Hello,

We sell low-priced pet toys through supermarkets and online, and have them made under contract. We want a self-running vibrating ladybug that a cat can chase over laminate, tile and smooth boards in a dry room. We expect to sell 300,000 a year. It has to be cheap: every part and every second of assembly will be questioned.

It must fit our hanging pack, so nothing may reach beyond 50 mm long, 21 mm wide and 18 mm high. Please stay under 8 g with batteries, so that a cat can flick it with one paw. It should run at 0.1 m/s or more. Our pack copy already says 1.5 V, about 0.04 W and two hours of play, from batteries that any supermarket sells and the owner can change. There should be a way to switch it off.

It should look like a ladybug from above: red, with dark head and markings that claws and licking can't remove. Cats will bite it, so nothing should come off. We would also like it to get back on its feet after being flipped, if the shape allows.

Many of our customers have small children. The battery door must need a tool to open, and its fastener must stay with the door. The door must hold against a 70 N pull, and against the 30 N with which the contents may strike it in a fall from a table.

Our manufacturer is an ordinary contract toy maker. It has metal stamping, die casting, painting and printing, plastic moulding in one or several materials, blow moulding, sewing and electronic assembly, and it buys motors, switches and fasteners from catalogues.

Regards,
Product manager, pet toys

---

**What 8 g and 18 mm allow**

The supply comes first, because it is the heaviest thing on board. The pack promises 1.5 V and 0.04 W, which is 27 mA. An AAA cell weighs about 11 g, so it breaks the 8 g limit alone. A small LR41 holds roughly 0.04 Ah, or an hour and a half at best. An LR44 weighs 2 g and is rated at 0.12 Ah. On paper that is 0.12 / 0.027 = 4.4 hours, but a button cell gives less at this drain, so I count on about two. It measures 11.6 by 5.4 mm.

Wheels are the obvious drive. A small motor at 7,900 rpm on a 5 mm wheel would run at 2.1 m/s, so I would need a reduction of about 15 to 1, plus axles that collect cat hair. A bristle drive needs one motor with an off-centre weight and a set of soft legs that lean backward. When the weight swings down, the legs bend and push the body forward; when it swings up, they slip after it. There are no gears. The price is that it can't steer: it runs in wide curves and turns by bumping into things.

I could stack cell and motor to make a short bug. That takes 3.5 mm of floor clearance, a 1.5 mm lid, the 5.4 mm cell, a 1 mm partition, the 6 mm motor and 1.7 mm of back: 19.1 mm, over the limit. So they lie in line, with weight and motor in front, the switch across the middle and the cell flat in the wide rear. The body comes to 42 mm long, or 44.8 mm with antennae, 18.6 mm wide and 15.5 mm high.

**Shaking 7 g**

The bought motor is coreless, 6 mm across and 8 mm long, with a 0.37 g tungsten weight whose centroid runs about 1 mm off the shaft. At 7,900 rpm (827 rad/s) it gives 0.00037 × 0.001 × 827² = 0.25 N, against a toy weight of 0.07 N. That is enough to unload the feet on every turn. Lifting the weight from rest takes 0.00037 × 9.81 × 0.001 = 3.6 µN m, and the motor stalls at 17.9 µN m, so it starts with the weight in any position. Its two plain bushes carry the side force.

I lay the shaft lengthwise. Set across, can and shaft would take 11.6 mm of width just where the back narrows to the head, and the weight would sit to one side. Lengthwise, the shaft lies on the centre plane and the weight loads the left and right legs in turn.

The can lies on the seam between the lower and upper mouldings, so each holds half of it between cross ribs. The cradle is 6.06 mm across and a drop of glue fills the gap; I don't trust a moulded seat to grip a can without rattling at 130 Hz. The weight keeps about 0.5 mm from the side walls.

**Legs and skin in one shot**

Twelve separate bristles would mean twelve insertions and twelve things for a cat to pull out. A painted back would fail on claws. One soft moulding answers both: a red TPE skin, 0.7 mm thick, shot round a smoky ABS shell, with legs, rim and antennae in the same shot. The shell stands up through openings in the skin as head, six spots and spine line. The markings are therefore solid plastic, flush with the red, and need no paint.

The legs hang 7.7 mm from the rim to the floor. They lean 18 degrees at the root and 32 at the tip, which puts each tip about 3.5 mm behind its root. I estimate the centre of mass at 22 mm from the nose. The front feet touch the floor at about 13, 18 and 23 mm and the last near 36 mm, so it lies well inside them. The front three pairs carry most of the weight and have 1.8 mm roots; the rest have 1.6 mm. All taper to 1.3 mm. TPE of about 70 Shore A should let a front leg bend some 4 degrees at rest, but a softer batch would bend more and lower the nose.

Inside the rim, the soft shot also fills pockets in the shell's flanks, which backs the roots of the front legs. Each row of legs is split down its middle between the core and one side slide, so the mould needs two slides.

**A door that needs a tool**

The cell lies on the lid and goes in from below. The lid's tongue hooks over two corner catches in the chassis, and a single screw holds the tail. The screw has a plain 1 mm neck, 4 mm long. A PET washer pushed over its 1.4 mm thread then runs loose on the neck, so the screw can slide back 2.7 mm but stays in the lid. Two ears on the lid shut the notches through which a fingernail lifts the cell out, and they stop the lid from turning.

At 30 N under the cell, the 1.5 mm lid spans 13.1 mm from catches to screw and bends with about 96 N mm. Over a section modulus of 5.1 mm³ that is 19 MPa. A 70 N pull is harder. At the front edge each catch takes 35 N about 0.7 mm from its root: 24.5 N mm over 2.8 × 1.2² / 6 gives 36 MPa in the ledge. The 1.5 mm upright behind it would see about 55 MPa alone, so each catch is tied to the side wall too. At the tail, 2.6 mm of screw thread takes 70 / (π × 1.4 × 2.6) = 6 MPa in shear. A pull at mid-span gives 229 / 5.1 = 45 MPa in the lid. ABS yields near 40 MPa, so an ABS lid would give way, and a child could then get at the cell. A thicker lid would cost floor clearance, which is 3.5 mm under the lid and only 2.15 mm under the catches. So lid and chassis are polycarbonate, which yields near 60 MPa, above all of these stresses. It costs more than ABS, and it has to be tried for cracks at the cemented seam and round the screw. The upright comes closest, at 55 against 60 MPa, so the door needs a pull test. But these sums share the pull evenly. At a front corner one catch takes nearly all 70 N: about 70 MPa in the ledge, and over 100 MPa in the upright alone. I haven't worked out how much the side wall relieves them, so the catches must grow stouter unless that sum clears them.

**One loop of current**

There is no board. Current goes from the cell's can through a stamped contact to the slide switch, through the red lead to the motor, and back by the blue lead to a second contact on the cell's cap. Both contacts are nickel-plated spring steel with barbed plates that press into slots. The positive one has an eye that drops over a switch pin, which saves a wire. The two AWG 32 leads leave the motor at the rear, away from the weight, through a notch in the rear rib.

**Making and putting together**

At 300,000 a year, injection moulds and progressive dies pay for themselves. The shell is ABS; chassis and lid are polycarbonate. Shell and chassis have walls of about 1 mm, the lid is 1.5 mm thick, and most faces have 1 degree of draft. Chassis and shell part at the seam, so their pockets open straight into the mould.

The three solder joints are made in a jig first, so no iron comes near the mouldings. Then the switch is glued into the chassis with its lever through the belly, both contacts are pressed down, and the motor is glued in. The skinned shell is cemented on top, located by two pegs, and traps everything. Screw and washer go into the lid, the cell goes in from below, and the lid hooks in, swings shut and is screwed down. The owner can change the cell; nothing else can be repaired.

**Check against the brief**

- Size: met, 44.8 × 18.6 × 15.5 mm over antennae, rim and legs, against 50 × 21 × 18 mm.
- Mass: met by estimate, about 7 g: 3.7 g of bought parts and some 3.4 g of mouldings.
- Speed of 0.1 m/s: to be tested. I expect 0.11 to 0.18 m/s, depending on floor grip and leg stiffness.
- 1.5 V and about 0.04 W: met, 1.5 × 0.027 = 0.04 W.
- Two hours: to be tested. Cells differ, and a poor one may give only one. The motor would then have to draw less, or the buyer would have to change the pack copy; I have yet to ask.
- Common cell, changed by the owner: met. It can cock if pushed in at one side, and then has to be levelled.
- Off switch: met.
- Markings that stay on: met, since they are the shell itself.
- Bites: missed by the antennae on paper, and to be tested on the rest. The antennae, 0.7 mm at the neck, and the legs are most exposed. At a typical 8 MPa for such TPE, an antenna tears at about 3 N, less than a cat can pull, so it must become much thicker or lie flat on the head.
- Tool-only door with captive fastener: the screw needs a driver, so the first is met; how hard the washer holds the screw is to be tested.
- 30 N blow: met on static stress, 19 MPa against a yield of 60; drops still to be tested.
- 70 N pull: not shown. By hand calculation the polycarbonate door stays below its yield of 60 MPa if pulled on its centre line, with 45 MPa in the lid and about 55 MPa behind the catches. Pulled at a front corner, a catch goes past it unless the side wall helps enough. As this keeps a child from the cell, the catches have to be strengthened or cleared by that sum, and the door has to go through the pull test before release.
- Righting itself: missed. The low, wide back is a stable rest, and the 2.5 mm of height left would not change that. It would take a higher, rounder back, so whether the pack can give more height is an open question to the buyer.
- Dry room: suits it. There are no seals, so it must stay out of water.
- Cheapness: not costed. It has six made pieces, one motor and no board.

design.py (build123d, millimetres) builds the pieces and their assembly, and ends with product, the parts list, where each made piece names the folder of its shop programs. Its other words: bodies: what moves as one, the first standing still; joins: how the copies of a body hold; joints: a tree, each at 0 in the pose drawn; holds_by: the pair that keeps a setting, or hand, or load; flexible: thin and springy; cables: drawn only; order: each copy with the way it comes from, and how far; show: about six seconds of the product at work; limbs: a latch, tab or flap that bends as part of its piece; yearly: how many are made in a year; spec: the ratings, loads, sizes and flows of such a product; turn: leaves its place by turning; drives: what moves each axis.

FILE: design.py
"""Vibrating ladybug cat toy: a bristle robot driven by one vibration motor and one LR44 cell."""
import functools
import math

from build123d import *


# The mouldings have their origin at the nose, on the seam between shell and chassis, which is also the motor's axis.
SEAM = 8.5  # seam above the floor
DRAFT = 1

# Back and head: the half outline at the seam (x, y), the height at the widest place, and how full a section is (2: an ellipse)
WINGS = (((8, 6.4), (12, 7.5), (16, 8.1), (21, 8.5), (26, 8.6), (31, 8.35), (35, 7.7), (38, 6.5), (40, 4.7), (41, 2.6), (41.3, 0)), 7, 2.2)
HEAD = (((0.8, 0), (1.3, 2.6), (2.6, 4.7), (4.6, 6), (7, 6.45), (9, 6.35), (11, 6.1)), 5.6, 2.5)
SKIN = 0.7
SHELL_WALL = 1
RIM_PROUD, RIM_TOP, RIM_BOTTOM, RIM_EDGE = 0.7, 0.5, -0.8, 0.45
HEAD_RIM_PROUD = 0.8
COLLAR_PROUD, COLLAR_TOP = 0.55, 1.3  # a second, narrower bead round the head
TAIL_BEAD_SHIFT, TAIL_BEAD_IN, TAIL_BEAD_TOP = 0.65, 0.3, 1.1  # a second bead round the tail, which runs out into the flanks

SPOTS = ((15, 5, 1.9, 1.7), (22.6, 5.5, 1.2, 1.15), (32, 4.8, 3.45, 2.35))  # x, y, half length, half width
SPINE = ((9, 0.7), (16, 0.85), (24, 0.8), (31, 0.8), (34, 1), (37, 1.8), (39.6, 2.7))  # x, half width
SPINE_END = 40.1
ROUND_X, ROUND_D, ROUND_BLEND = 22.6, 4.6, 1.2
NECK_X, NECK_R = 10.6, 13  # the wings' front edge
PAD_DRAFT, PAD_LEVEL = 2, 5  # the openings have their sizes at this height

ANTENNA_ROOT = (1.2, 2.8, -0.15)
ANTENNA_L, ANTENNA_RISE, ANTENNA_SPLAY = 4.2, 34, 11
ANTENNA_ROOT_D, ANTENNA_NECK_D, ANTENNA_BALL = 1, 0.7, 1.1

LEG_FIRST, FRONT_PITCH, REAR_PITCH = 10, 5, 4  # the front three reach well ahead of the centre of mass, at x = 22.2
LEG_Y = (5.5, 6.1, 6.45, 7.5, 7.9, 7.4)  # beside the motor box and round the cell bay
LEG_TOE = 12  # the last pair trails inward with the tail
LEG_ROOT_D = (1.8, 1.8, 1.8, 1.6, 1.6, 1.6)  # the front three carry over two thirds of the weight, so they are stouter and the toy stands level
LEG_TIP_D, LEG_TIP_EDGE = 1.3, 0.4
LEG_RAKE, LEG_CURL = 18, 14  # degrees from plumb at the root, and how much more at the tip
LEG_KNEE = (0.8, 2.2)  # the place about which a leg bends: behind and below its root
LEG_FLEX = 15  # degrees that a leg can give there; a front leg gives 4 under the toy's weight, and 10 at half its stiffness

# Coreless vibration motor
MOTOR_X, MOTOR_D, MOTOR_L = 8, 6, 8  # front face, can
MOTOR_NOSE_D, MOTOR_NOSE_L = 2.1, 0.9
MOTOR_CAP_D, MOTOR_CAP_L = 5.4, 0.8
SHAFT_D, SHAFT_OUT, SHAFT_IN = 0.8, 3.6, 6
WEIGHT_R, WEIGHT_L, WEIGHT_HUB_W, WEIGHT_HUB_H = 2.75, 2, 2, 0.9
SPACER_D, SPACER_L = 1.4, 0.6
MOTOR_BED = 0.03  # a side, between can and cradle, for the drop of glue that beds it
WIRE_D = 0.54  # AWG 32
LEAD_Y, LEAD_Z = 0.9, 0.6  # where the leads leave the end cap

# Slide switch SS12D00, lying across the belly
SWITCH_X, SWITCH_PLAY = 19.85, 0.15
SWITCH_L, SWITCH_W, SWITCH_H = 8.5, 3.7, 3.5
LEVER_L, LEVER_W, LEVER_OUT, SWITCH_TRAVEL = 2, 1.5, 2, 2
PIN_PITCH, PIN_W, PIN_T, PIN_L = 2.5, 0.6, 0.4, 3.2

# Cell, IEC LR44, lying on the lid with its cap up
CELL_X, CELL_D, CELL_H = 30.5, 11.6, 5.4
CELL_CAN_H, CELL_SEAL_D, CELL_CAP_D = 5, 10, 9

# Chassis
WALL = 1
PLAY = 0.1
DEPTH = SWITCH_H  # from the seam down to the inside of floor and lid
BELLY = DEPTH + WALL
BELLY_EDGE = 0.6
NOSE_X, NOSE_R = 1.5, 3  # the weight clears the nose's walls by 0.5
BOX_Y = 4.3  # outside of the motor box
WAIST_Y = SWITCH_L / 2 + SWITCH_PLAY + WALL
WAIST_X = SWITCH_X - SWITCH_W / 2 - SWITCH_PLAY - WALL
BULKHEAD_X = SWITCH_X + SWITCH_W / 2 + SWITCH_PLAY  # front of the wall between switch and contacts
BAY_X, BAY_D = CELL_X - PLAY, 11.9  # takes an IEC LR44
BAY_FLARE = 0.15  # a side, at the mouth, so that a tilted cell finds its way in
NOTCH_W, NOTCH_DEEP, NOTCH_SLOPE = 3.5, 1.2, 30  # a nail notch each side of the cell; the lid's ears shut them
TAIL_X, TAIL_R = 35.2, 5.15
SCREW_X = 38
FLOOR_END = 24.2
CATCH_IN, CATCH_OUT, CATCH_T = 2.4, 5.3, 1.2  # two pockets for the corners of the lid's tongue, tied to floor and side wall; y from and to
CATCH_ROOT, CATCH_RAMP, CATCH_REACH = 2.2, 1.2, 1.3
TONGUE_Y = 4.15
LID_T, LID_PLAY, LID_BEVEL = 1.5, 0.15, 0.35
PEGS = ((37.3, 2.5), (37.3, -2.5))
PEG_D, PEG_L, PEG_PLAY = 1.2, 1.8, 0.15
LEAD_IN = 0.15
INSIDE_R = 0.25

# Ribs that close round the motor: x of the front face, thickness. The can lies against the front rib; the rear one leaves room for its tolerance.
FRONT_RIB, CLAMP_RIB, REAR_RIB = (7, 1), (11.5, 1), (16.25, 1)
SADDLE = 1.1  # the chassis carries each end of the can over this length
NOSE_NOTCH, LEAD_NOTCH = 2.5, 3.8
CHANNELS = ((5, 8.3), (9.7, 26.5))  # x from and to: the skin fills the shell's flanks here
SEAM_LAND = 0.6  # round cell and tail the shell is hollowed until this much of it lies on the chassis
SHELL_WAIST_X = BULKHEAD_X - 0.6  # the shell widens ahead of the contacts, so that their posts can flex
STOP_X, STOP_END, STOP_W, STOP_GAP = 26.5, 34, 1, 0.25  # rib that keeps the cell from crushing the leaf

# Captive lid screw. Its plain neck slides in lid and washer, so the thread backs clear of the chassis and stays behind the washer.
SCREW_D, SCREW_PITCH, SCREW_L, SCREW_POINT = 1.4, 0.5, 7, 0.4
SCREW_NECK_D, SCREW_NECK_L, SCREW_HEAD_D, SCREW_HEAD_H = 1, 4, 2.7, 1.15
SCREW_PILOT, SCREW_CLEAR = 1.1, 1.5
WELL_D, WELL_DEEP = 2, 2.2  # takes the thread when it is backed out
BOSS_D, BOSS_H, BOSS_TAPER, BOSS_EDGE = 3, 1.6, 3, 0.3
WASHER_D, WASHER_BORE, WASHER_T, WASHER_PLAY = 2.6, 1.05, 0.3, 0.2

# Contacts of spring steel. Each has a barbed plate in its slot, a flag that stops on the chassis and takes the press tool, a leaf, and a solder tab.
PLUS_T, MINUS_T, BEND_RATIO, CORNER_R = 0.12, 0.2, 4, 0.15  # a bend's inside radius is BEND_RATIO thicknesses
CONTACT_X = BULKHEAD_X + WALL
PLATE_W, PLATE_H, PLATE_LEAD_IN = 2.5, 2.5, 0.25
BARB_W, BARB_Z, BARB_L, BARB_BACK = 3, -1.2, 0.9, 0.15  # each barb bites 0.2 into the slot's side
FLAG_W, FLAG_H, LEAF_W, TAB_W = 3.4, 1, 1.3, 1.3
TAB_Y = (FLAG_W - TAB_W) / 2  # from a contact's middle
PLUS_Y, MINUS_Y = TAB_Y - PIN_PITCH, 2.55
SLOT_W, SLOT_T, SLOT_MOUTH, SLOT_LEAD_IN = 2.55, 0.25, 1.7, 0.3
PLUS_POST, PLUS_LEAF, PLUS_LEAN, PLUS_TIP, PLUS_FLARE = 0.25, 3.3, 9, 0.5, 40
MINUS_LEAF, MINUS_DROOP, MINUS_TIP, MINUS_FLARE = 8, 5, 0.9, 25
PLUS_FREE, MINUS_FREE = 12, 14  # degrees of preload: 0.75 mm and 0.65 N on the can (0.2 N on the smallest LR44), 2.2 mm and 0.9 N on the cap
PLUS_EYE_D, PLUS_EYE_Z = 0.8, 2.4  # drops over the switch's outer pin
MINUS_EYE_D, MINUS_EYE_Z = 0.6, 3.1  # takes the blue lead

CELL_TOP = CELL_H - DEPTH
LID_X, LID_FACE, CATCH_END = FLOOR_END + LID_PLAY, DEPTH + LID_T, FLOOR_END + CATCH_REACH
PLUS_R, MINUS_R = ((BEND_RATIO + 0.5) * t for t in (PLUS_T, MINUS_T))  # of the bends' middle line


def sin(angle):
    return math.sin(math.radians(angle))


def cos(angle):
    return math.cos(math.radians(angle))


def tan(angle):
    return math.tan(math.radians(angle))


# Leaves and tab from their roots: (straight length, bend toward the cell). The positive leaf rises from the plate's foot, as a ramp for the cell.
PLUS_GAP = CELL_X - math.sqrt((CELL_D / 2) ** 2 - (PLUS_Y + LEAF_W / 2) ** 2) - CONTACT_X
PLUS_CROWN = PLUS_GAP - PLUS_T - 2 * PLUS_R - PLUS_LEAF * sin(PLUS_LEAN)
PLUS_RUN = ((PLUS_POST, 90), (PLUS_CROWN, 90 - PLUS_LEAN), (PLUS_LEAF, PLUS_FLARE), (PLUS_TIP, 0))
PLUS_TAB = ((PLUS_EYE_Z - FLAG_H - PLUS_R, -90), (CONTACT_X + PLUS_T / 2 - PLUS_R - SWITCH_X + TAB_W / 2, 0))
MINUS_POST = CELL_TOP - FLAG_H + MINUS_T / 2 + MINUS_LEAF * sin(MINUS_DROOP) + MINUS_R * (1 - 2 * cos(MINUS_DROOP))
MINUS_RUN = ((MINUS_POST, 90 + MINUS_DROOP), (MINUS_LEAF, -MINUS_FLARE), (MINUS_TIP, 0))
MINUS_TAB = ((MINUS_EYE_Z - FLAG_H + TAB_W / 2, 0),)
MINUS_TOP = FLAG_H + MINUS_POST + MINUS_R + MINUS_T / 2

LEG_X = [LEG_FIRST + min(k, 3) * FRONT_PITCH + max(k - 3, 0) * REAR_PITCH for k in range(len(LEG_Y))]
LEG_ROOTS = [(x, side * y, -side * LEG_TOE * (x == LEG_X[-1]), root_d) for side in (-1, 1) for x, y, root_d in zip(LEG_X, LEG_Y, LEG_ROOT_D)]
LOW = (Align.CENTER, Align.CENTER, Align.MIN)
HIGH = (Align.CENTER, Align.CENTER, Align.MAX)
FROM_X = (Align.MIN, Align.CENTER)
TALL = WINGS[1] + 1  # reaches through the back


def flank(form, inset):
    """One side of the back's or the head's outline, drawn in by inset."""
    rows = form[0]
    ways = [(0, way) if end[1] == 0 else Vector(b) - Vector(a) for way, end, a, b in ((1, rows[0], *rows[:2]), (-1, rows[-1], *rows[-2:]))]
    line = Edge.make_spline([Vector(p) for p in rows], [Vector(way).normalized() for way in ways], scale=False)
    return Edge.make_spline([line @ (k / 20) + (line % (k / 20)).cross(Vector(0, 0, inset)) for k in range(21)], [line % 0, line % 1], scale=False)


@functools.cache
def dome(form, inset):
    """The back or the head above the seam, inset under its outer surface: a loft through arches."""
    rows, high, full = form
    side, rise = flank(form, inset), (high - inset) / (max(y for _, y in rows) - inset)
    arch = [Vector(cos(a), sin(a)) / (abs(cos(a)) ** full + abs(sin(a)) ** full) ** (1 / full) for a in range(0, 181, 15)]
    first, last = (0.25 / side.length * (end[1] == 0) for end in (rows[0], rows[-1]))
    with BuildPart() as body:
        for k in range(19):
            at = side @ (first + (1 - first - last) * k / 18)
            with BuildSketch(Plane.YZ.offset(at.X)):
                with BuildLine():
                    Spline([(at.Y * p.X, at.Y * rise * p.Y) for p in arch], tangents=((-sin(DRAFT), 1), (-sin(DRAFT), -1)), tangent_scalars=(1, 1))
                    Line((-at.Y, 0), (at.Y, 0))
                make_face()
        loft()
    return body.part


def bead(form, proud, bottom, top):
    """A slab with rounded edges that stands proud of the back or the head."""
    side = flank(form, -proud)
    with BuildPart() as slab:
        with BuildSketch(Plane.XY.offset(bottom)):
            with BuildLine():
                points = [side @ (k / 20) for k in range(21)]
                points = points if points[0].Y > points[-1].Y else points[::-1]
                curve = Spline(*points, *[(p.X, -p.Y) for p in points[-2::-1]])
                Line(curve @ 1, curve @ 0)
            make_face()
        extrude(amount=top - bottom, dir=(0, 0, 1))
        fillet(slab.edges().filter_by(GeomType.LINE, reverse=True), RIM_EDGE)
    return slab.part


@functools.cache
def head_window():
    """All that lies ahead of the wings."""
    with BuildPart() as window:
        with Locations((NECK_X - NECK_R, 0, -1)):
            Cone(NECK_R + (PAD_LEVEL + 1) * tan(PAD_DRAFT), NECK_R - (TALL - PAD_LEVEL) * tan(PAD_DRAFT), TALL + 1, rotation=(0, 0, 180), align=LOW)
    return window.part


@functools.cache
def markings():
    """Six spots and the spine line, as drafted prisms."""
    levels = [(z, (PAD_LEVEL - z) * tan(PAD_DRAFT)) for z in (-1, TALL)]
    with BuildPart() as marks:
        for z, grow in levels:
            with BuildSketch(Plane.XY.offset(z)) as spine:
                with BuildLine():
                    left, right = (Spline([(x, side * (y + grow)) for x, y in SPINE]) for side in (1, -1))
                    ThreePointArc(left @ 1, (SPINE_END + grow, 0), right @ 1)
                    Line(right @ 0, left @ 0)
                make_face()
                with Locations((ROUND_X, 0)):
                    Circle(ROUND_D / 2 + grow)
                fillet(spine.vertices().filter_by_position(Axis.X, ROUND_X - ROUND_D, ROUND_X + ROUND_D), ROUND_BLEND - grow)
        loft()
        for x, y, long, wide in SPOTS:
            for side in (1, -1):
                for z, grow in levels:
                    with BuildSketch(Plane.XY.offset(z)), Locations((x, side * y)):
                        Ellipse(long + grow, wide + grow)
                loft()
    return marks.part


@functools.cache
def bay_plan(inset):
    """Plan of cell bay and tail at the seam, drawn in by inset."""
    bay, tail = BAY_D / 2 + WALL - inset, TAIL_R - inset
    lean = math.degrees(math.asin((bay - tail) / (TAIL_X - BAY_X)))
    with BuildSketch() as plan:
        for x, r in ((BAY_X, bay), (TAIL_X, tail)):
            with Locations((x, 0)):
                Circle(r)
        Polygon(*[(x + r * sin(lean), side * r * cos(lean)) for x, r, side in ((BAY_X, bay, -1), (TAIL_X, tail, -1), (TAIL_X, tail, 1), (BAY_X, bay, 1))], align=None)
    return plan.sketch


@functools.cache
def tub_plan(inset, waist_x=WAIST_X):
    """Plan of motor box, switch waist, cell bay and tail at the seam, drawn in by inset."""
    with BuildSketch() as plan:
        with Locations((NOSE_X + inset, 0)):
            RectangleRounded(BAY_X - NOSE_X, 2 * (BOX_Y - inset), NOSE_R - inset, align=FROM_X)
        with Locations((waist_x + inset, 0)):
            RectangleRounded(BAY_X - waist_x - inset, 2 * (WAIST_Y - inset), max(WALL - inset, PLAY), align=FROM_X)
        add(bay_plan(inset))
    return plan.sketch


def drafted(plan, height, slope=DRAFT):
    """The plan raised from the seam (or sunk, if height is negative), narrowing away from it."""
    with BuildPart() as prism:
        extrude(plan, height, dir=(0, 0, 1))
        draft(prism.faces().filter_by(lambda f: abs(f.normal_at().Z) < 0.5), Plane.XY, slope * math.copysign(1, height))
    return prism.part


def across(rib):
    """Plan of a cross rib."""
    with BuildSketch() as plan:
        with Locations((rib[0], 0)):
            Rectangle(rib[1], 2 * BAY_D, align=FROM_X)
    return plan.sketch


def corners(plan):
    """The sharp corners of a plan."""
    turns = [[edge.tangent_at(Vector(vertex)) for edge in plan.edges() if vertex in edge.vertices()] for vertex in plan.vertices()]
    return [vertex for vertex, (a, b) in zip(plan.vertices(), turns) if abs(a.dot(b)) < cos(20)]


def along_motor(x0, x1, d):
    """A round seat or notch on the motor's axis."""
    with BuildPart() as seat:
        with BuildSketch(Plane.YZ.offset(x0)):
            Circle(d / 2)
        extrude(amount=x1 - x0)
    return seat.part


@functools.cache
def shell_blank():
    """The shell's outside: the head, and the back as it lies under the skin."""
    with BuildPart() as blank:
        add(dome(HEAD, 0))
        add(head_window(), mode=Mode.INTERSECT)
        add(dome(WINGS, SKIN))
    return blank.part


@functools.cache
def shell_room():
    """All that lies one wall inside the shell."""
    with BuildPart() as room:
        add(dome(HEAD, SHELL_WALL))
        split(bisect_by=Plane.YZ.offset(NECK_X - SHELL_WALL), keep=Keep.BOTTOM)
        add(dome(WINGS, SKIN + SHELL_WALL))
    return room.part


@functools.cache
def channels():
    """The pockets between the shell's lengthwise walls and its flanks."""
    with BuildPart() as pockets:
        for x0, x1 in CHANNELS:
            add(drafted(across((x0, x1 - x0)), TALL))
        for plan in (tub_plan(-PLAY, SHELL_WAIST_X), bay_plan(SEAM_LAND - SHELL_WALL)):
            add(drafted(plan, TALL, -DRAFT), mode=Mode.SUBTRACT)
        add(shell_room(), mode=Mode.INTERSECT)
    return pockets.part


@functools.cache
def shell_hollow():
    """The shell's inside, between its walls and ribs."""
    with BuildSketch() as plan:
        add(tub_plan(SHELL_WALL - PLAY, SHELL_WAIST_X))
        add(bay_plan(SEAM_LAND))
        for rib in (FRONT_RIB, CLAMP_RIB, REAR_RIB):
            add(across(rib), mode=Mode.SUBTRACT)
        fillet(corners(plan.sketch_local), INSIDE_R)
    with BuildPart() as hollow:
        for pocket in plan.faces():
            add(drafted(pocket, TALL))
        with Locations(*PEGS):  # each peg hangs from the back on a post
            Cone(PEG_D / 2, PEG_D / 2 + TALL * tan(DRAFT), TALL, align=LOW, mode=Mode.SUBTRACT)
        ribs = (  # x, y, length, width, underside
            (STOP_X, 0, STOP_END - STOP_X, STOP_W, CELL_TOP + STOP_GAP),  # the cell's stop
            (CONTACT_X + MINUS_R / 2, MINUS_Y - TAB_Y, STOP_W, LEAF_W, MINUS_TOP + STOP_GAP),  # keeps the negative contact in its slot
        )
        for x, y, long, wide, z in ribs:
            with BuildSketch(Plane.XY.offset(z)), Locations((x, y)):
                RectangleRounded(long, wide, INSIDE_R, align=FROM_X)
            extrude(amount=TALL, taper=-DRAFT, mode=Mode.SUBTRACT)
        add(shell_room(), mode=Mode.INTERSECT)
        add(split(motor_seat(), Plane.XY, Keep.TOP, mode=Mode.PRIVATE))
        add(screw_boss(PEG_PLAY))
        with Locations((SWITCH_X, 0)):  # the walls' edges back the switch against a finger
            Box(SWITCH_W, SWITCH_L + WALL / 2, SWITCH_PLAY, align=LOW)
        add(channels(), mode=Mode.SUBTRACT)
    return hollow.part


@functools.cache
def motor_seat():
    """The can's seat, with a notch for the nose in the front rib and one for the leads in the rear rib."""
    with BuildPart() as seat:
        add(along_motor(FRONT_RIB[0] - 2 * PLAY, CLAMP_RIB[0], NOSE_NOTCH))
        add(along_motor(sum(FRONT_RIB), REAR_RIB[0], MOTOR_D + 2 * MOTOR_BED))
        add(along_motor(CLAMP_RIB[0], sum(REAR_RIB) + 2 * PLAY, LEAD_NOTCH))
    return seat.part


@functools.cache
def shell_outside():
    """The shell with the pads that show as spots and spine line."""
    with BuildPart() as outside:
        add(dome(WINGS, 0))
        add(markings(), mode=Mode.INTERSECT)
        add(head_window(), mode=Mode.SUBTRACT)
        add(shell_blank())
    return outside.part


def pegs():
    with BuildPart() as pins:
        with Locations(*PEGS):
            Cylinder(PEG_D / 2, PEG_L, align=HIGH)
        chamfer(pins.edges().group_by(Axis.Z)[0], LEAD_IN)
    return pins.part


@functools.cache
def make_shell():
    with BuildPart() as shell:
        add(shell_outside())
        add(shell_hollow(), mode=Mode.SUBTRACT)
        add(channels(), mode=Mode.SUBTRACT)
        add(pegs())
    return shell.part


@functools.cache
def leg(root_d):
    """One leg, hanging from its root under the rim and curving toward the tail, with the edge of its tip on the floor."""
    slant = LEG_RAKE + LEG_CURL
    heel = (LEG_TIP_D / 2 - LEG_TIP_EDGE) * sin(slant) + LEG_TIP_EDGE * (1 - cos(slant))
    radius = (SEAM + RIM_BOTTOM - heel) / (sin(slant) - sin(LEG_RAKE))
    with BuildPart() as limb:
        for share in (-0.05, 1 / 3, 2 / 3, 1):
            angle = LEG_RAKE + share * LEG_CURL
            at = (radius * (cos(LEG_RAKE) - cos(angle)), 0, RIM_BOTTOM - radius * (sin(angle) - sin(LEG_RAKE)))
            with BuildSketch(Plane(at, x_dir=(0, 1, 0), z_dir=(sin(angle), 0, -cos(angle)))):
                Circle((root_d + share * (LEG_TIP_D - root_d)) / 2)
        loft()
        fillet(limb.faces().sort_by(Axis.Z)[0].edges(), LEG_TIP_EDGE)
    return limb.part


@functools.cache
def antenna():
    """One antenna along z: a tapered stalk and a ball."""
    with BuildPart() as feeler:
        Cone(ANTENNA_ROOT_D / 2, ANTENNA_NECK_D / 2, ANTENNA_L, align=LOW)
        with Locations((0, 0, ANTENNA_L)):
            Sphere(ANTENNA_BALL / 2)
    return feeler.part


@functools.cache
def rim():
    """The bead all round, with the antennae and the legs."""
    x, y, z = ANTENNA_ROOT
    with BuildPart() as edge:
        add(bead(WINGS, RIM_PROUD, RIM_BOTTOM, RIM_TOP))
        add(bead(HEAD, HEAD_RIM_PROUD, RIM_BOTTOM, RIM_TOP))
        add(bead(HEAD, COLLAR_PROUD, RIM_BOTTOM + PLAY, COLLAR_TOP))
        with Locations((TAIL_BEAD_SHIFT, 0)):
            add(bead(WINGS, -TAIL_BEAD_IN, RIM_BOTTOM + PLAY, TAIL_BEAD_TOP))
        for side in (1, -1):
            way = (-cos(ANTENNA_SPLAY) * cos(ANTENNA_RISE), side * sin(ANTENNA_SPLAY), cos(ANTENNA_SPLAY) * sin(ANTENNA_RISE))
            with Locations(Plane((x, side * y, z), z_dir=way)):
                add(antenna())
        for x, y, toe, root_d in LEG_ROOTS:
            with Locations(Location((x, y), toe)):
                add(leg(root_d))
        with BuildSketch():
            add(tub_plan(-PLAY))
        extrude(amount=2 * RIM_BOTTOM, dir=(0, 0, 1), mode=Mode.SUBTRACT)  # opening for the chassis
    return edge.part


@functools.cache
def make_skin():
    with BuildPart() as skin:
        add(dome(WINGS, 0))
        add(head_window(), mode=Mode.SUBTRACT)
        add(markings(), mode=Mode.SUBTRACT)
        add(rim())
        add(shell_blank(), mode=Mode.SUBTRACT)
        add(channels())  # backs the roots of the front legs
    return skin.part


def tub(plan, depth):
    """The outside of chassis or lid."""
    with BuildPart() as solid:
        add(drafted(plan, -depth))
        fillet(solid.edges().group_by(Axis.Z)[0], BELLY_EDGE)
    return solid.part


def contact_slot():
    """A drafted T-slot with a funnel at its mouth. The origin is on the seam, in the middle of the plate's back."""
    with BuildPart() as slot:
        for z, long, wide in ((0, SLOT_LEAD_IN, LEAD_IN), (-1.5 * SLOT_LEAD_IN, *[DEPTH * tan(DRAFT / 2)] * 2), (-DEPTH, 0, 0)):
            half = [(-long, SLOT_W / 2 + wide), (SLOT_T + long, SLOT_W / 2 + wide), (SLOT_T + long, SLOT_MOUTH / 2 + wide), (LID_X - CONTACT_X, SLOT_MOUTH / 2 + wide)]
            with BuildSketch(Plane.XY.offset(z)):
                Polygon(*[(x, -y) for x, y in half], *half[::-1], align=None)
        loft(ruled=True)
    return slot.part


def notches(play):
    """The two nail notches as one prism across the bay, drawn in by play."""
    deep = NOTCH_DEEP - play
    with BuildPart() as prism:
        with BuildSketch(Plane.XZ), Locations((BAY_X, -DEPTH)):
            Trapezoid(NOTCH_W + 2 * NOTCH_DEEP * tan(NOTCH_SLOPE) - 2 * play, deep, 90 - NOTCH_SLOPE, align=(Align.CENTER, Align.MIN))
        extrude(amount=BAY_D, both=True)
    return prism.part


def bay_mouth():
    """The cell's way in: past the catches, and narrowing into the bay."""
    with BuildPart() as mouth:
        with BuildSketch(Plane.XZ):
            r = BAY_D / 2 + BAY_FLARE
            Polygon((0, -SEAM), (r + PLAY, -SEAM), (r, -DEPTH), (BAY_D / 2 - PLAY, NOTCH_DEEP + PLAY - DEPTH), (0, NOTCH_DEEP + PLAY - DEPTH), align=None)
        revolve(axis=Axis.Z)
    return Pos(BAY_X, 0) * mouth.part


def tongue_room():
    """The room for the lid's tongue, over the catches."""
    with BuildPart() as room:
        with BuildSketch(Plane.XY.offset(-DEPTH)), Locations((FLOOR_END, 0)):
            RectangleRounded(CATCH_REACH + WALL / 2, 2 * (TONGUE_Y + LID_PLAY), INSIDE_R + PLAY / 2, align=FROM_X)
        extrude(amount=-LID_T - LID_PLAY, taper=DRAFT / 2)
        fillet(room.edges().group_by(Axis.Z)[0], INSIDE_R)
    return room.part


def screw_boss(play):
    """The boss, grown by play. It stands up into the shell, so that there is room under it for the well."""
    with BuildPart() as boss:
        with Locations((SCREW_X, 0)):
            Cone(BOSS_D / 2 + play, BOSS_D / 2 + play - BOSS_H * tan(BOSS_TAPER), BOSS_H + play, align=LOW)
        chamfer(boss.edges().group_by(Axis.Z)[-1], BOSS_EDGE)
    return boss.part


def screw_well():
    """The well under the pilot; its cone leads the screw's point in."""
    with BuildPart() as well:
        with BuildSketch(Plane.XZ):
            r, top = WELL_D / 2 - WELL_DEEP * tan(DRAFT), WELL_DEEP + (WELL_D - SCREW_PILOT) / 2
            Polygon((0, 0), (WELL_D / 2, 0), (r, WELL_DEEP), (SCREW_PILOT / 2, top), (0, top), align=None)
        revolve(axis=Axis.Z)
    return Pos(SCREW_X, 0, -DEPTH) * well.part


@functools.cache
def chassis_hollow():
    """The chassis's pockets, open toward the seam."""
    with BuildSketch() as plan:
        add(tub_plan(WALL))
        with Locations((BAY_X, 0)):
            Rectangle(BAY_D, 2 * BAY_D, align=FROM_X, mode=Mode.SUBTRACT)
            Circle(BAY_D / 2)
        for rib in ((FRONT_RIB[0], FRONT_RIB[1] + SADDLE), CLAMP_RIB, (REAR_RIB[0] - SADDLE, REAR_RIB[1] + SADDLE), (BULKHEAD_X, WALL)):
            add(across(rib), mode=Mode.SUBTRACT)
        add(across((CONTACT_X, FLOOR_END - CONTACT_X - DEPTH * tan(DRAFT) - PLAY)), mode=Mode.SUBTRACT)  # block for the contacts' slots
        fillet(corners(plan.sketch_local), INSIDE_R)
    with BuildPart() as hollow:
        for pocket in plan.faces():
            add(drafted(pocket, -DEPTH))
        fillet([edge for edge in hollow.edges().group_by(Axis.Z)[0] if edge.center().X < REAR_RIB[0]], INSIDE_R - PLAY)
        add(split(motor_seat(), Plane.XY, Keep.BOTTOM, mode=Mode.PRIVATE))
        with Locations((CONTACT_X, PLUS_Y), (CONTACT_X, MINUS_Y)):
            add(contact_slot())
    return hollow.part


@functools.cache
def make_chassis():
    with BuildPart() as chassis:
        add(tub(tub_plan(0), BELLY))
        with Locations((FLOOR_END, 0, -DEPTH)):
            Box(2 * BAY_D, 2 * BAY_D, BELLY, align=(Align.MIN, Align.CENTER, Align.MAX), mode=Mode.SUBTRACT)  # the lid's place
        add(chassis_hollow(), mode=Mode.SUBTRACT)
        with BuildSketch(Plane.XY.offset(-DEPTH)), Locations((SWITCH_X, 0)):
            RectangleRounded(LEVER_W + 1, LEVER_L + SWITCH_TRAVEL + 1, 0.4)
        extrude(amount=-WALL, taper=-3 * DRAFT, mode=Mode.SUBTRACT)  # the slider's window
        for side in (1, -1):  # two catches for the lid's tongue, ramped so that they snag on nothing
            for drop, ramp in ((0, 0), (LID_T + LID_PLAY + CATCH_T, CATCH_RAMP)):
                with BuildSketch(Plane.XY.offset(-DEPTH - drop)), Locations((FLOOR_END - CATCH_ROOT + ramp, side * (CATCH_IN + CATCH_OUT) / 2)):
                    RectangleRounded(CATCH_ROOT - ramp + CATCH_REACH - drop * tan(DRAFT), CATCH_OUT - CATCH_IN - 2 * drop * tan(DRAFT), INSIDE_R, align=FROM_X)
            loft()
        add(tongue_room(), mode=Mode.SUBTRACT)
        add(bay_mouth(), mode=Mode.SUBTRACT)
        add(notches(0), mode=Mode.SUBTRACT)
        with Locations(*PEGS):
            CounterSinkHole((PEG_D + PEG_PLAY) / 2, (PEG_D + PEG_PLAY) / 2 + LEAD_IN, DEPTH - WALL)
        add(screw_boss(0))
        with Locations((SCREW_X, 0, BOSS_H)):
            Hole(SCREW_PILOT / 2, BOSS_H + DEPTH)
        add(screw_well(), mode=Mode.SUBTRACT)
    return chassis.part


@functools.cache
def make_lid():
    with BuildPart() as lid:
        add(tub(bay_plan(0), LID_FACE))
        with Locations((CATCH_END + LID_PLAY, 0, -DEPTH)):
            Box(2 * BAY_D, 2 * BAY_D, BELLY, align=(Align.MIN, Align.CENTER, Align.MAX), mode=Mode.INTERSECT)
        with BuildSketch(Plane.XY.offset(-DEPTH)), Locations((LID_X, 0)):
            RectangleRounded(2 * CATCH_REACH, 2 * TONGUE_Y, INSIDE_R, align=FROM_X)
        extrude(amount=-LID_T, taper=DRAFT)  # the tongue
        with BuildSketch(Plane.XZ), Locations((LID_X, -DEPTH)):  # leads it into the catches, and lets it swing down on them
            Polygon((0, 0), (0, -LID_BEVEL), (2 * LID_BEVEL, 0), align=None)
        extrude(amount=BAY_D, both=True, mode=Mode.SUBTRACT)
        add(ears())
        with Locations((SCREW_X, 0, -DEPTH)):
            CounterBoreHole(SCREW_CLEAR / 2, WASHER_D / 2 + PLAY / 2, WASHER_T + WASHER_PLAY)
    return lid.part


def ears():
    """The lid's ears shut the nail notches, and keep it from turning on its screw or sliding off the catches."""
    with BuildPart() as pair:
        outer, inner, lean = BAY_D / 2 + WALL - DEPTH * tan(DRAFT), BAY_D / 2 - PLAY / 2, NOTCH_DEEP * tan(DRAFT)
        with Locations((BAY_X, 0, -DEPTH)):
            Cone(outer, outer - lean, NOTCH_DEEP, align=LOW)
            Cone(inner, inner + lean, NOTCH_DEEP, align=LOW, mode=Mode.SUBTRACT)
        add(notches(LID_PLAY), mode=Mode.INTERSECT)
    return pair.part


def finger(run, strip, z, wide, eye_d=0):
    """A leaf or tab that leaves the flag's top, or the plate's foot if z is below the seam. A tab has an eye at its end."""
    way = math.copysign(1, z)
    with BuildPart() as part:
        with BuildLine(Plane.XZ) as path:
            at, heading = Vector(strip / 2, 0, z), 90 * way
            for length, bend in run:
                at = PolarLine(at, length, heading) @ 1
                if bend:
                    at = JernArc(at, (cos(heading), sin(heading)), (BEND_RATIO + 0.5) * strip, -way * bend) @ 1
                    heading -= way * bend
        with BuildSketch(Plane.XY.offset(z)), Locations((strip / 2, 0)):
            Rectangle(strip, wide)
        sweep(path=path.wire())
        fillet(part.faces().sort_by_distance(at)[0].edges().sort_by(SortBy.LENGTH)[:2], CORNER_R)
        if eye_d:
            along = Vector(cos(heading), 0, sin(heading))
            with BuildSketch(Plane(at - along * wide / 2, z_dir=along.cross(Vector(0, 1, 0)))):
                Circle(eye_d / 2)
            extrude(amount=strip, both=True, mode=Mode.SUBTRACT)
    return part.part


def plate_edge():
    """One edge of a contact's plate and flag, from the foot: lead-in, barb, stop, press face."""
    y = PLATE_W / 2
    return [(y - PLATE_LEAD_IN, -PLATE_H), (y, PLATE_LEAD_IN - PLATE_H), (y, BARB_Z - BARB_L), (BARB_W / 2, BARB_Z), (y, BARB_Z + BARB_BACK), (y, 0), (FLAG_W / 2, 0), (FLAG_W / 2, FLAG_H)]


def contact(strip, leaf_y, leaf, tab_y, tab):
    """The origin is on the seam, in the middle of the plate's back."""
    with BuildPart() as part:
        with BuildSketch(Plane.YZ):
            Polygon(*plate_edge(), *[(-y, z) for y, z in reversed(plate_edge())], align=None)
        extrude(amount=strip)
        for y, limb in ((leaf_y, leaf), (tab_y, tab)):
            with Locations((0, y)):
                add(limb)
        roots = part.edges().filter_by(Axis.X).filter_by_position(Axis.X, 0, strip).filter_by_position(Axis.Y, -TAB_Y, TAB_Y)
        fillet([edge for edge in roots if abs(edge.center().Z - FLAG_H) < 0.01], CORNER_R)
    return part.part


def make_positive_contact():
    return contact(PLUS_T, 0, finger(PLUS_RUN, PLUS_T, -PLATE_H, LEAF_W), -TAB_Y, finger(PLUS_TAB, PLUS_T, FLAG_H, TAB_W, PLUS_EYE_D))


def make_negative_contact():
    return contact(MINUS_T, -TAB_Y, finger(MINUS_RUN, MINUS_T, FLAG_H, LEAF_W), TAB_Y, finger(MINUS_TAB, MINUS_T, FLAG_H, TAB_W, MINUS_EYE_D))


# The motor's parts: front face of the can on z = 0, shaft toward +z
def make_motor_can():
    with BuildPart() as can:
        Cylinder(MOTOR_D / 2, MOTOR_L, align=HIGH)
        fillet(can.edges().group_by(Axis.Z)[-1], 0.3)
        Cylinder(MOTOR_NOSE_D / 2, MOTOR_NOSE_L, align=LOW)
        fillet(can.edges().group_by(Axis.Z)[-1], 0.2)
        with Locations((0, 0, -MOTOR_L)):
            Cylinder(MOTOR_CAP_D / 2, MOTOR_CAP_L, align=LOW, mode=Mode.SUBTRACT)
        with Locations((0, 0, MOTOR_NOSE_L)):
            Hole(SHAFT_D / 2 + 0.02, MOTOR_NOSE_L + SHAFT_IN + 0.05)  # two plain bushes
    return can.part


def make_motor_end_cap():
    with BuildPart() as cap:
        with Locations((0, 0, -MOTOR_L)):
            Cylinder(MOTOR_CAP_D / 2, MOTOR_CAP_L, align=LOW)
    return cap.part


def make_motor_shaft():
    with BuildPart() as shaft:
        with Locations((0, 0, -SHAFT_IN)):
            Cylinder(SHAFT_D / 2, SHAFT_IN + SHAFT_OUT, align=LOW)
        chamfer(shaft.edges().group_by(Axis.Z)[-1], 0.1)
    return shaft.part


def make_thrust_spacer():
    with BuildPart() as spacer:
        with BuildSketch(Plane.XY.offset(SHAFT_OUT - WEIGHT_L)):
            Circle(SPACER_D / 2)
            Circle(SHAFT_D / 2, mode=Mode.SUBTRACT)
        extrude(amount=-SPACER_L)
    return spacer.part


def make_eccentric_weight():
    with BuildPart() as weight:
        with BuildSketch(Plane.XY.offset(SHAFT_OUT)):
            Circle(WEIGHT_R)
            split(bisect_by=Plane.YZ, keep=Keep.BOTTOM)
            RectangleRounded(2 * WEIGHT_HUB_H, WEIGHT_HUB_W, 0.4)  # crimped round the shaft
            Circle(SHAFT_D / 2, mode=Mode.SUBTRACT)
        extrude(amount=-WEIGHT_L)
    return weight.part


# The switch's parts: base on z = 0, slider toward +z and running along x
def make_switch_body():
    with BuildPart() as body:
        Box(SWITCH_L - 0.4, SWITCH_W - 0.4, SWITCH_H, align=LOW)
        with Locations((0, 0, SWITCH_H)):
            Box(SWITCH_L, SWITCH_W, SWITCH_H - 0.8, align=HIGH)  # steel frame
            Box(LEVER_L + SWITCH_TRAVEL + 0.2, LEVER_W + 0.2, 1, align=HIGH, mode=Mode.SUBTRACT)
        with GridLocations(PIN_PITCH, 0, 3, 1):
            Box(PIN_W, PIN_T, PIN_L, align=HIGH)
    return body.part


def make_switch_slider():
    with BuildPart() as slider:
        with Locations((-SWITCH_TRAVEL / 2, 0, SWITCH_H + LEVER_OUT)):
            Box(LEVER_L, LEVER_W, LEVER_OUT + 0.95, align=HIGH)
        chamfer(slider.edges().group_by(Axis.Z)[-1], 0.2)
    return slider.part


def make_cell():
    """IEC LR44: the can (plus) stands on z = 0, the cap (minus) is on top."""
    with BuildPart() as cell:
        Cylinder(CELL_D / 2, CELL_CAN_H, align=LOW)
        fillet(cell.edges().filter_by(GeomType.CIRCLE), 0.4)
        Cylinder(CELL_CAP_D / 2, CELL_H, align=LOW)
        fillet(cell.edges().group_by(Axis.Z)[-1], 0.25)
        with BuildSketch(Plane.XY.offset(CELL_CAN_H)):
            Circle(CELL_SEAL_D / 2)
            Circle(CELL_CAP_D / 2, mode=Mode.SUBTRACT)
        extrude(amount=-0.15, mode=Mode.SUBTRACT)  # the seal lies in this groove
    return cell.part


def make_lid_screw():
    with BuildPart() as screw:
        with Locations((0, 0, -SCREW_NECK_L)):
            Cylinder(SCREW_D / 2, SCREW_L - SCREW_NECK_L, align=HIGH)
        chamfer(screw.edges().group_by(Axis.Z)[0], SCREW_POINT)
        Cylinder(SCREW_NECK_D / 2, SCREW_NECK_L, align=HIGH)
        Cylinder(SCREW_HEAD_D / 2, SCREW_HEAD_H, align=LOW)
        fillet(screw.edges().group_by(Axis.Z)[-1], 0.5)
        with BuildSketch(Plane.XY.offset(SCREW_HEAD_H)):  # cross recess, PH00
            Rectangle(1.5, 0.35)
            Rectangle(0.35, 1.5)
        extrude(amount=-0.7, mode=Mode.SUBTRACT)
    return screw.part


def make_retaining_washer():
    with BuildPart() as washer:
        with BuildSketch():
            Circle(WASHER_D / 2)
            Circle(WASHER_BORE / 2, mode=Mode.SUBTRACT)
        extrude(amount=WASHER_T)
    return washer.part


if __name__ == "__main__":
    seam = Location((0, 0, SEAM))
    motor = Plane((MOTOR_X, 0, SEAM), x_dir=(0, 0, 1), z_dir=(-1, 0, 0)).location
    switch = Plane((SWITCH_X, 0, SEAM), x_dir=(0, -1, 0), z_dir=(0, 0, -1)).location
    assembly = Compound(children=[
        seam * make_chassis(),  # Chassis-1
        seam * make_shell(),  # Shell-1
        seam * make_skin(),  # Skin-1
        seam * make_lid(),  # Cell lid-1
        Location((CONTACT_X, PLUS_Y, SEAM)) * make_positive_contact(),  # Positive contact-1
        Location((CONTACT_X, MINUS_Y, SEAM)) * make_negative_contact(),  # Negative contact-1
        motor * make_motor_can(),  # Motor can-1
        motor * make_motor_end_cap(),  # Motor end cap-1
        motor * make_motor_shaft(),  # Motor shaft-1
        motor * make_thrust_spacer(),  # Thrust spacer-1
        motor * make_eccentric_weight(),  # Eccentric weight-1
        switch * make_switch_body(),  # Switch body-1
        switch * make_switch_slider(),  # Switch slider-1
        Location((CELL_X, 0, SEAM - DEPTH)) * make_cell(),  # Cell-1
        Location((SCREW_X, 0, SEAM - DEPTH - WASHER_T - WASHER_PLAY)) * make_retaining_washer(),  # Retaining washer-1
        Location((SCREW_X, 0, SEAM - LID_FACE), (180, 0, 0)) * make_lid_screw(),  # Lid screw-1
    ])

MOTOR = "coreless vibration motor 6 x 8 with tungsten weight, 1.5 V, 27 mA, 7900 rpm"
SWITCH = "slide switch SPDT, 8.5 x 3.7, 2 mm travel, lever 2"
SMOKY, DARK_SMOKY = "#2a1e21 clear plastic", "#2b2225 translucent plastic"
MOTOR_PARTS = ["Motor can-1", "Motor end cap-1", "Motor shaft-1", "Thrust spacer-1", "Eccentric weight-1"]
LEGS = [f"{side} leg {k + 1}" for side in ("left", "right") for k in range(len(LEG_Y))]
MOTOR_REAR, KNEE_Z = MOTOR_X + MOTOR_L, RIM_BOTTOM - LEG_KNEE[1]
PIN_FRONT = SWITCH_X - (PIN_T + WIRE_D) / 2
UP, DOWN = [0, 0, 1], [0, 0, -1]


def wire(colour, *points):
    """A lead through points (x, y, z above the seam, direction)."""
    return {"d": WIRE_D, "finish": f"{colour} plastic", "through": [["body", [x, y, SEAM + z], list(way)] for x, y, z, way in points]}


def stride(left, right, turn):
    """Half a turn of the weight: it loads one row of legs and frees the other."""
    return {"move": {"motor": turn, **{name: left if name.startswith("left") else right for name in LEGS}}, "seconds": 0.45, "steady": True}


product = {
    "name": "Vibrating ladybug cat toy",
    "yearly": 300000,
    "pieces": {
        "Chassis": {"folder": "chassis", "material": "polycarbonate", "finish": DARK_SMOKY},
        "Shell": {"folder": "shell", "material": "ABS", "finish": SMOKY},
        "Skin": {"folder": "skin", "material": "TPE", "finish": "#cf4048 rubber"},
        "Cell lid": {"folder": "cell_lid", "material": "polycarbonate", "finish": DARK_SMOKY},
        "Positive contact": {"folder": "positive_contact", "material": "spring steel", "finish": "nickel", "flexible": True},
        "Negative contact": {"folder": "negative_contact", "material": "spring steel", "finish": "nickel", "flexible": True},
        "Motor can": {"bought": MOTOR, "material": "steel, nickel plated", "finish": "nickel", "grams": 0.85},
        "Motor end cap": {"bought": MOTOR, "material": "PBT", "finish": "black plastic", "grams": 0.03},
        "Motor shaft": {"bought": MOTOR, "material": "stainless steel", "finish": "steel", "grams": 0.04},
        "Thrust spacer": {"bought": MOTOR, "material": "PET", "finish": "white plastic", "grams": 0.001},
        "Eccentric weight": {"bought": MOTOR, "material": "tungsten alloy", "finish": "steel", "grams": 0.37},
        "Switch body": {"bought": SWITCH, "material": "zinc steel", "finish": "zinc steel", "grams": 0.24},
        "Switch slider": {"bought": SWITCH, "material": "pom", "finish": "black plastic", "grams": 0.04},
        "Cell": {"bought": "LR44 alkaline button cell, 1.5 V, 0.12 Ah", "material": "nickel steel can with filling", "finish": "steel", "grams": 2},
        "Retaining washer": {"bought": f"retaining washer for a {SCREW_D} screw, {WASHER_D} x {WASHER_T}, PET", "material": "PET", "finish": "clear", "grams": 0.002, "flexible": True},  # it dishes over the thread and springs back on the neck
        "Lid screw": {"bought": f"captive tapping screw {SCREW_D} x {SCREW_L}, neck {SCREW_NECK_D} x {SCREW_NECK_L}, pan head PH00", "material": "steel, nickel plated", "finish": "nickel", "grams": 0.1,
                      "threads": [{"male": True, "d": SCREW_D, "pitch": -SCREW_PITCH, "from": [0, 0, -SCREW_NECK_L], "to": [0, 0, -SCREW_L]}]},  # the thread that it forms in the polycarbonate grips it against the shaking
    },
    "bodies": {"body": ["Chassis-1"], "rotor": MOTOR_PARTS[2:], "slider": ["Switch slider-1"]},
    "joins": [
        ["Skin-1", "Shell-1", "overmould"],
        ["Shell-1", "Chassis-1", "glue"],  # solvent cement along the seam and on the pegs
        ["Motor can-1", "Chassis-1", "glue"],  # one drop each, so that neither rattles
        ["Switch body-1", "Chassis-1", "glue"],
        ["Positive contact-1", "Chassis-1", "press"],
        ["Negative contact-1", "Chassis-1", "press"],
        ["Positive contact-1", "Switch body-1", "solder"],  # its eye on the outer pin
    ],
    "joints": [
        {"name": "motor", "type": "hinge", "on": "body", "moves": "rotor", "at": [MOTOR_X, 0, SEAM], "axis": [1, 0, 0]},
        {"name": "switch", "type": "slide", "on": "body", "moves": "slider", "at": [SWITCH_X, 0, SEAM - SWITCH_H], "axis": [0, -1, 0], "range": [0, SWITCH_TRAVEL],
         "holds_by": ["Switch slider-1", "Switch body-1"]},  # its own detent, 2 N; off as drawn
    ],
    "limbs": [{"name": name, "of": "Skin-1", "box": [[x + LEG_KNEE[0] - (root_d + PLAY) / 2, y - root_d, -SEAM - PLAY], [x + REAR_PITCH - PLAY / 2, y + root_d, KNEE_Z]],
               "at": [x + LEG_KNEE[0], y, SEAM + KNEE_Z], "axis": [0, -1, 0], "range": [0, LEG_FLEX]}
              for name, (x, y, _, root_d) in zip(LEGS, LEG_ROOTS)],
    # 0.37 g at 1 mm and 7900 rpm shakes the body with 0.25 N, 3.6 times its weight; lifting it from rest takes a fifth of the stall torque
    "drives": [{"joint": "motor", "by": ["Motor can-1", "Motor shaft-1"], "rated": 0.000007, "peak": 0.0000179, "speed": 47400, "brake": False}],
    # One rail: the LR44, 1.5 V, 27 mA running and 37 mA stalled (41 ohms). There is no board, fuse, sensor or brake; the slide switch is the stop.
    # Cell can > positive contact > switch > red lead > motor > blue lead > negative contact > cell cap; AWG 32.
    # The three joints are soldered in a jig before anything goes into the chassis, so that no iron comes near the mouldings.
    "cables": [
        wire("red", (MOTOR_REAR, -LEAD_Y, LEAD_Z, (1, 0, 0)), (PIN_FRONT, 0, PIN_L - PLAY, UP)),
        wire("blue", (MOTOR_REAR, LEAD_Y, LEAD_Z, (1, 0, 0)), (SWITCH_X, PIN_PITCH / 2, PLUS_EYE_Z, (1, 0.25, 0.4)), (CONTACT_X - WIRE_D / 4, MINUS_Y + TAB_Y, MINUS_EYE_Z, (1, 1, 0))),
    ],
    "order": [
        {"put": ["Chassis-1"]},
        {"group": "switch", "steps": [{"put": ["Switch body-1", "Switch slider-1"]}, {"put": ["Positive contact-1"], "from": UP, "travel": 8}]},
        {"put": ["@switch"], "from": UP, "travel": 10},
        {"put": ["Negative contact-1"], "from": UP, "travel": 8},
        {"put": MOTOR_PARTS, "from": UP, "travel": 10},
        {"group": "back", "steps": [{"put": ["Shell-1"]}, {"put": ["Skin-1"], "from": UP, "travel": 20}]},  # the skin is moulded round the shell, not put on
        {"put": ["@back"], "from": UP, "travel": 16},
        {"put": ["Cell-1"], "from": DOWN, "travel": 14},
        {"group": "lid", "steps": [{"put": ["Cell lid-1"]}, {"put": ["Lid screw-1"], "from": DOWN, "travel": 10}, {"put": ["Retaining washer-1"], "from": UP, "travel": 8}]},
        # The lid is hooked in and swung shut with its screw slid back in the washer; then the screw is driven
        {"put": ["@lid"], "turn": {"at": [CATCH_END, 0, SEAM - LID_FACE - LID_PLAY], "axis": [0, 1, 0], "angle": 20}, "path": [[1.4, 0, -0.5], [0, 0, -10]]},
    ],
    "show": [
        {"move": {"switch": SWITCH_TRAVEL}, "seconds": 0.6},
        *[stride(LEG_FLEX / 2 * (k % 2), LEG_FLEX / 2 * (1 - k % 2), 90 + 180 * k) for k in range(10)],
        stride(0, 0, 1800),
        {"move": {"switch": 0}, "seconds": 0.6},
    ],
    "spec": {"size": [44.8, 18.6, 15.5], "grams": 7, "volts": 1.5, "watts": 0.04, "run_hours": 2,
             "loads": [{"on": "Cell lid-1", "newtons": 30, "way": DOWN, "at": [CELL_X, 0, SEAM - DEPTH]},  # the cell's blow in a fall from a table
                       {"on": "Cell lid-1", "newtons": 70, "way": DOWN, "at": [CATCH_END + WALL, 0, SEAM - LID_FACE]}]},  # the abuse pull on a cell door
}
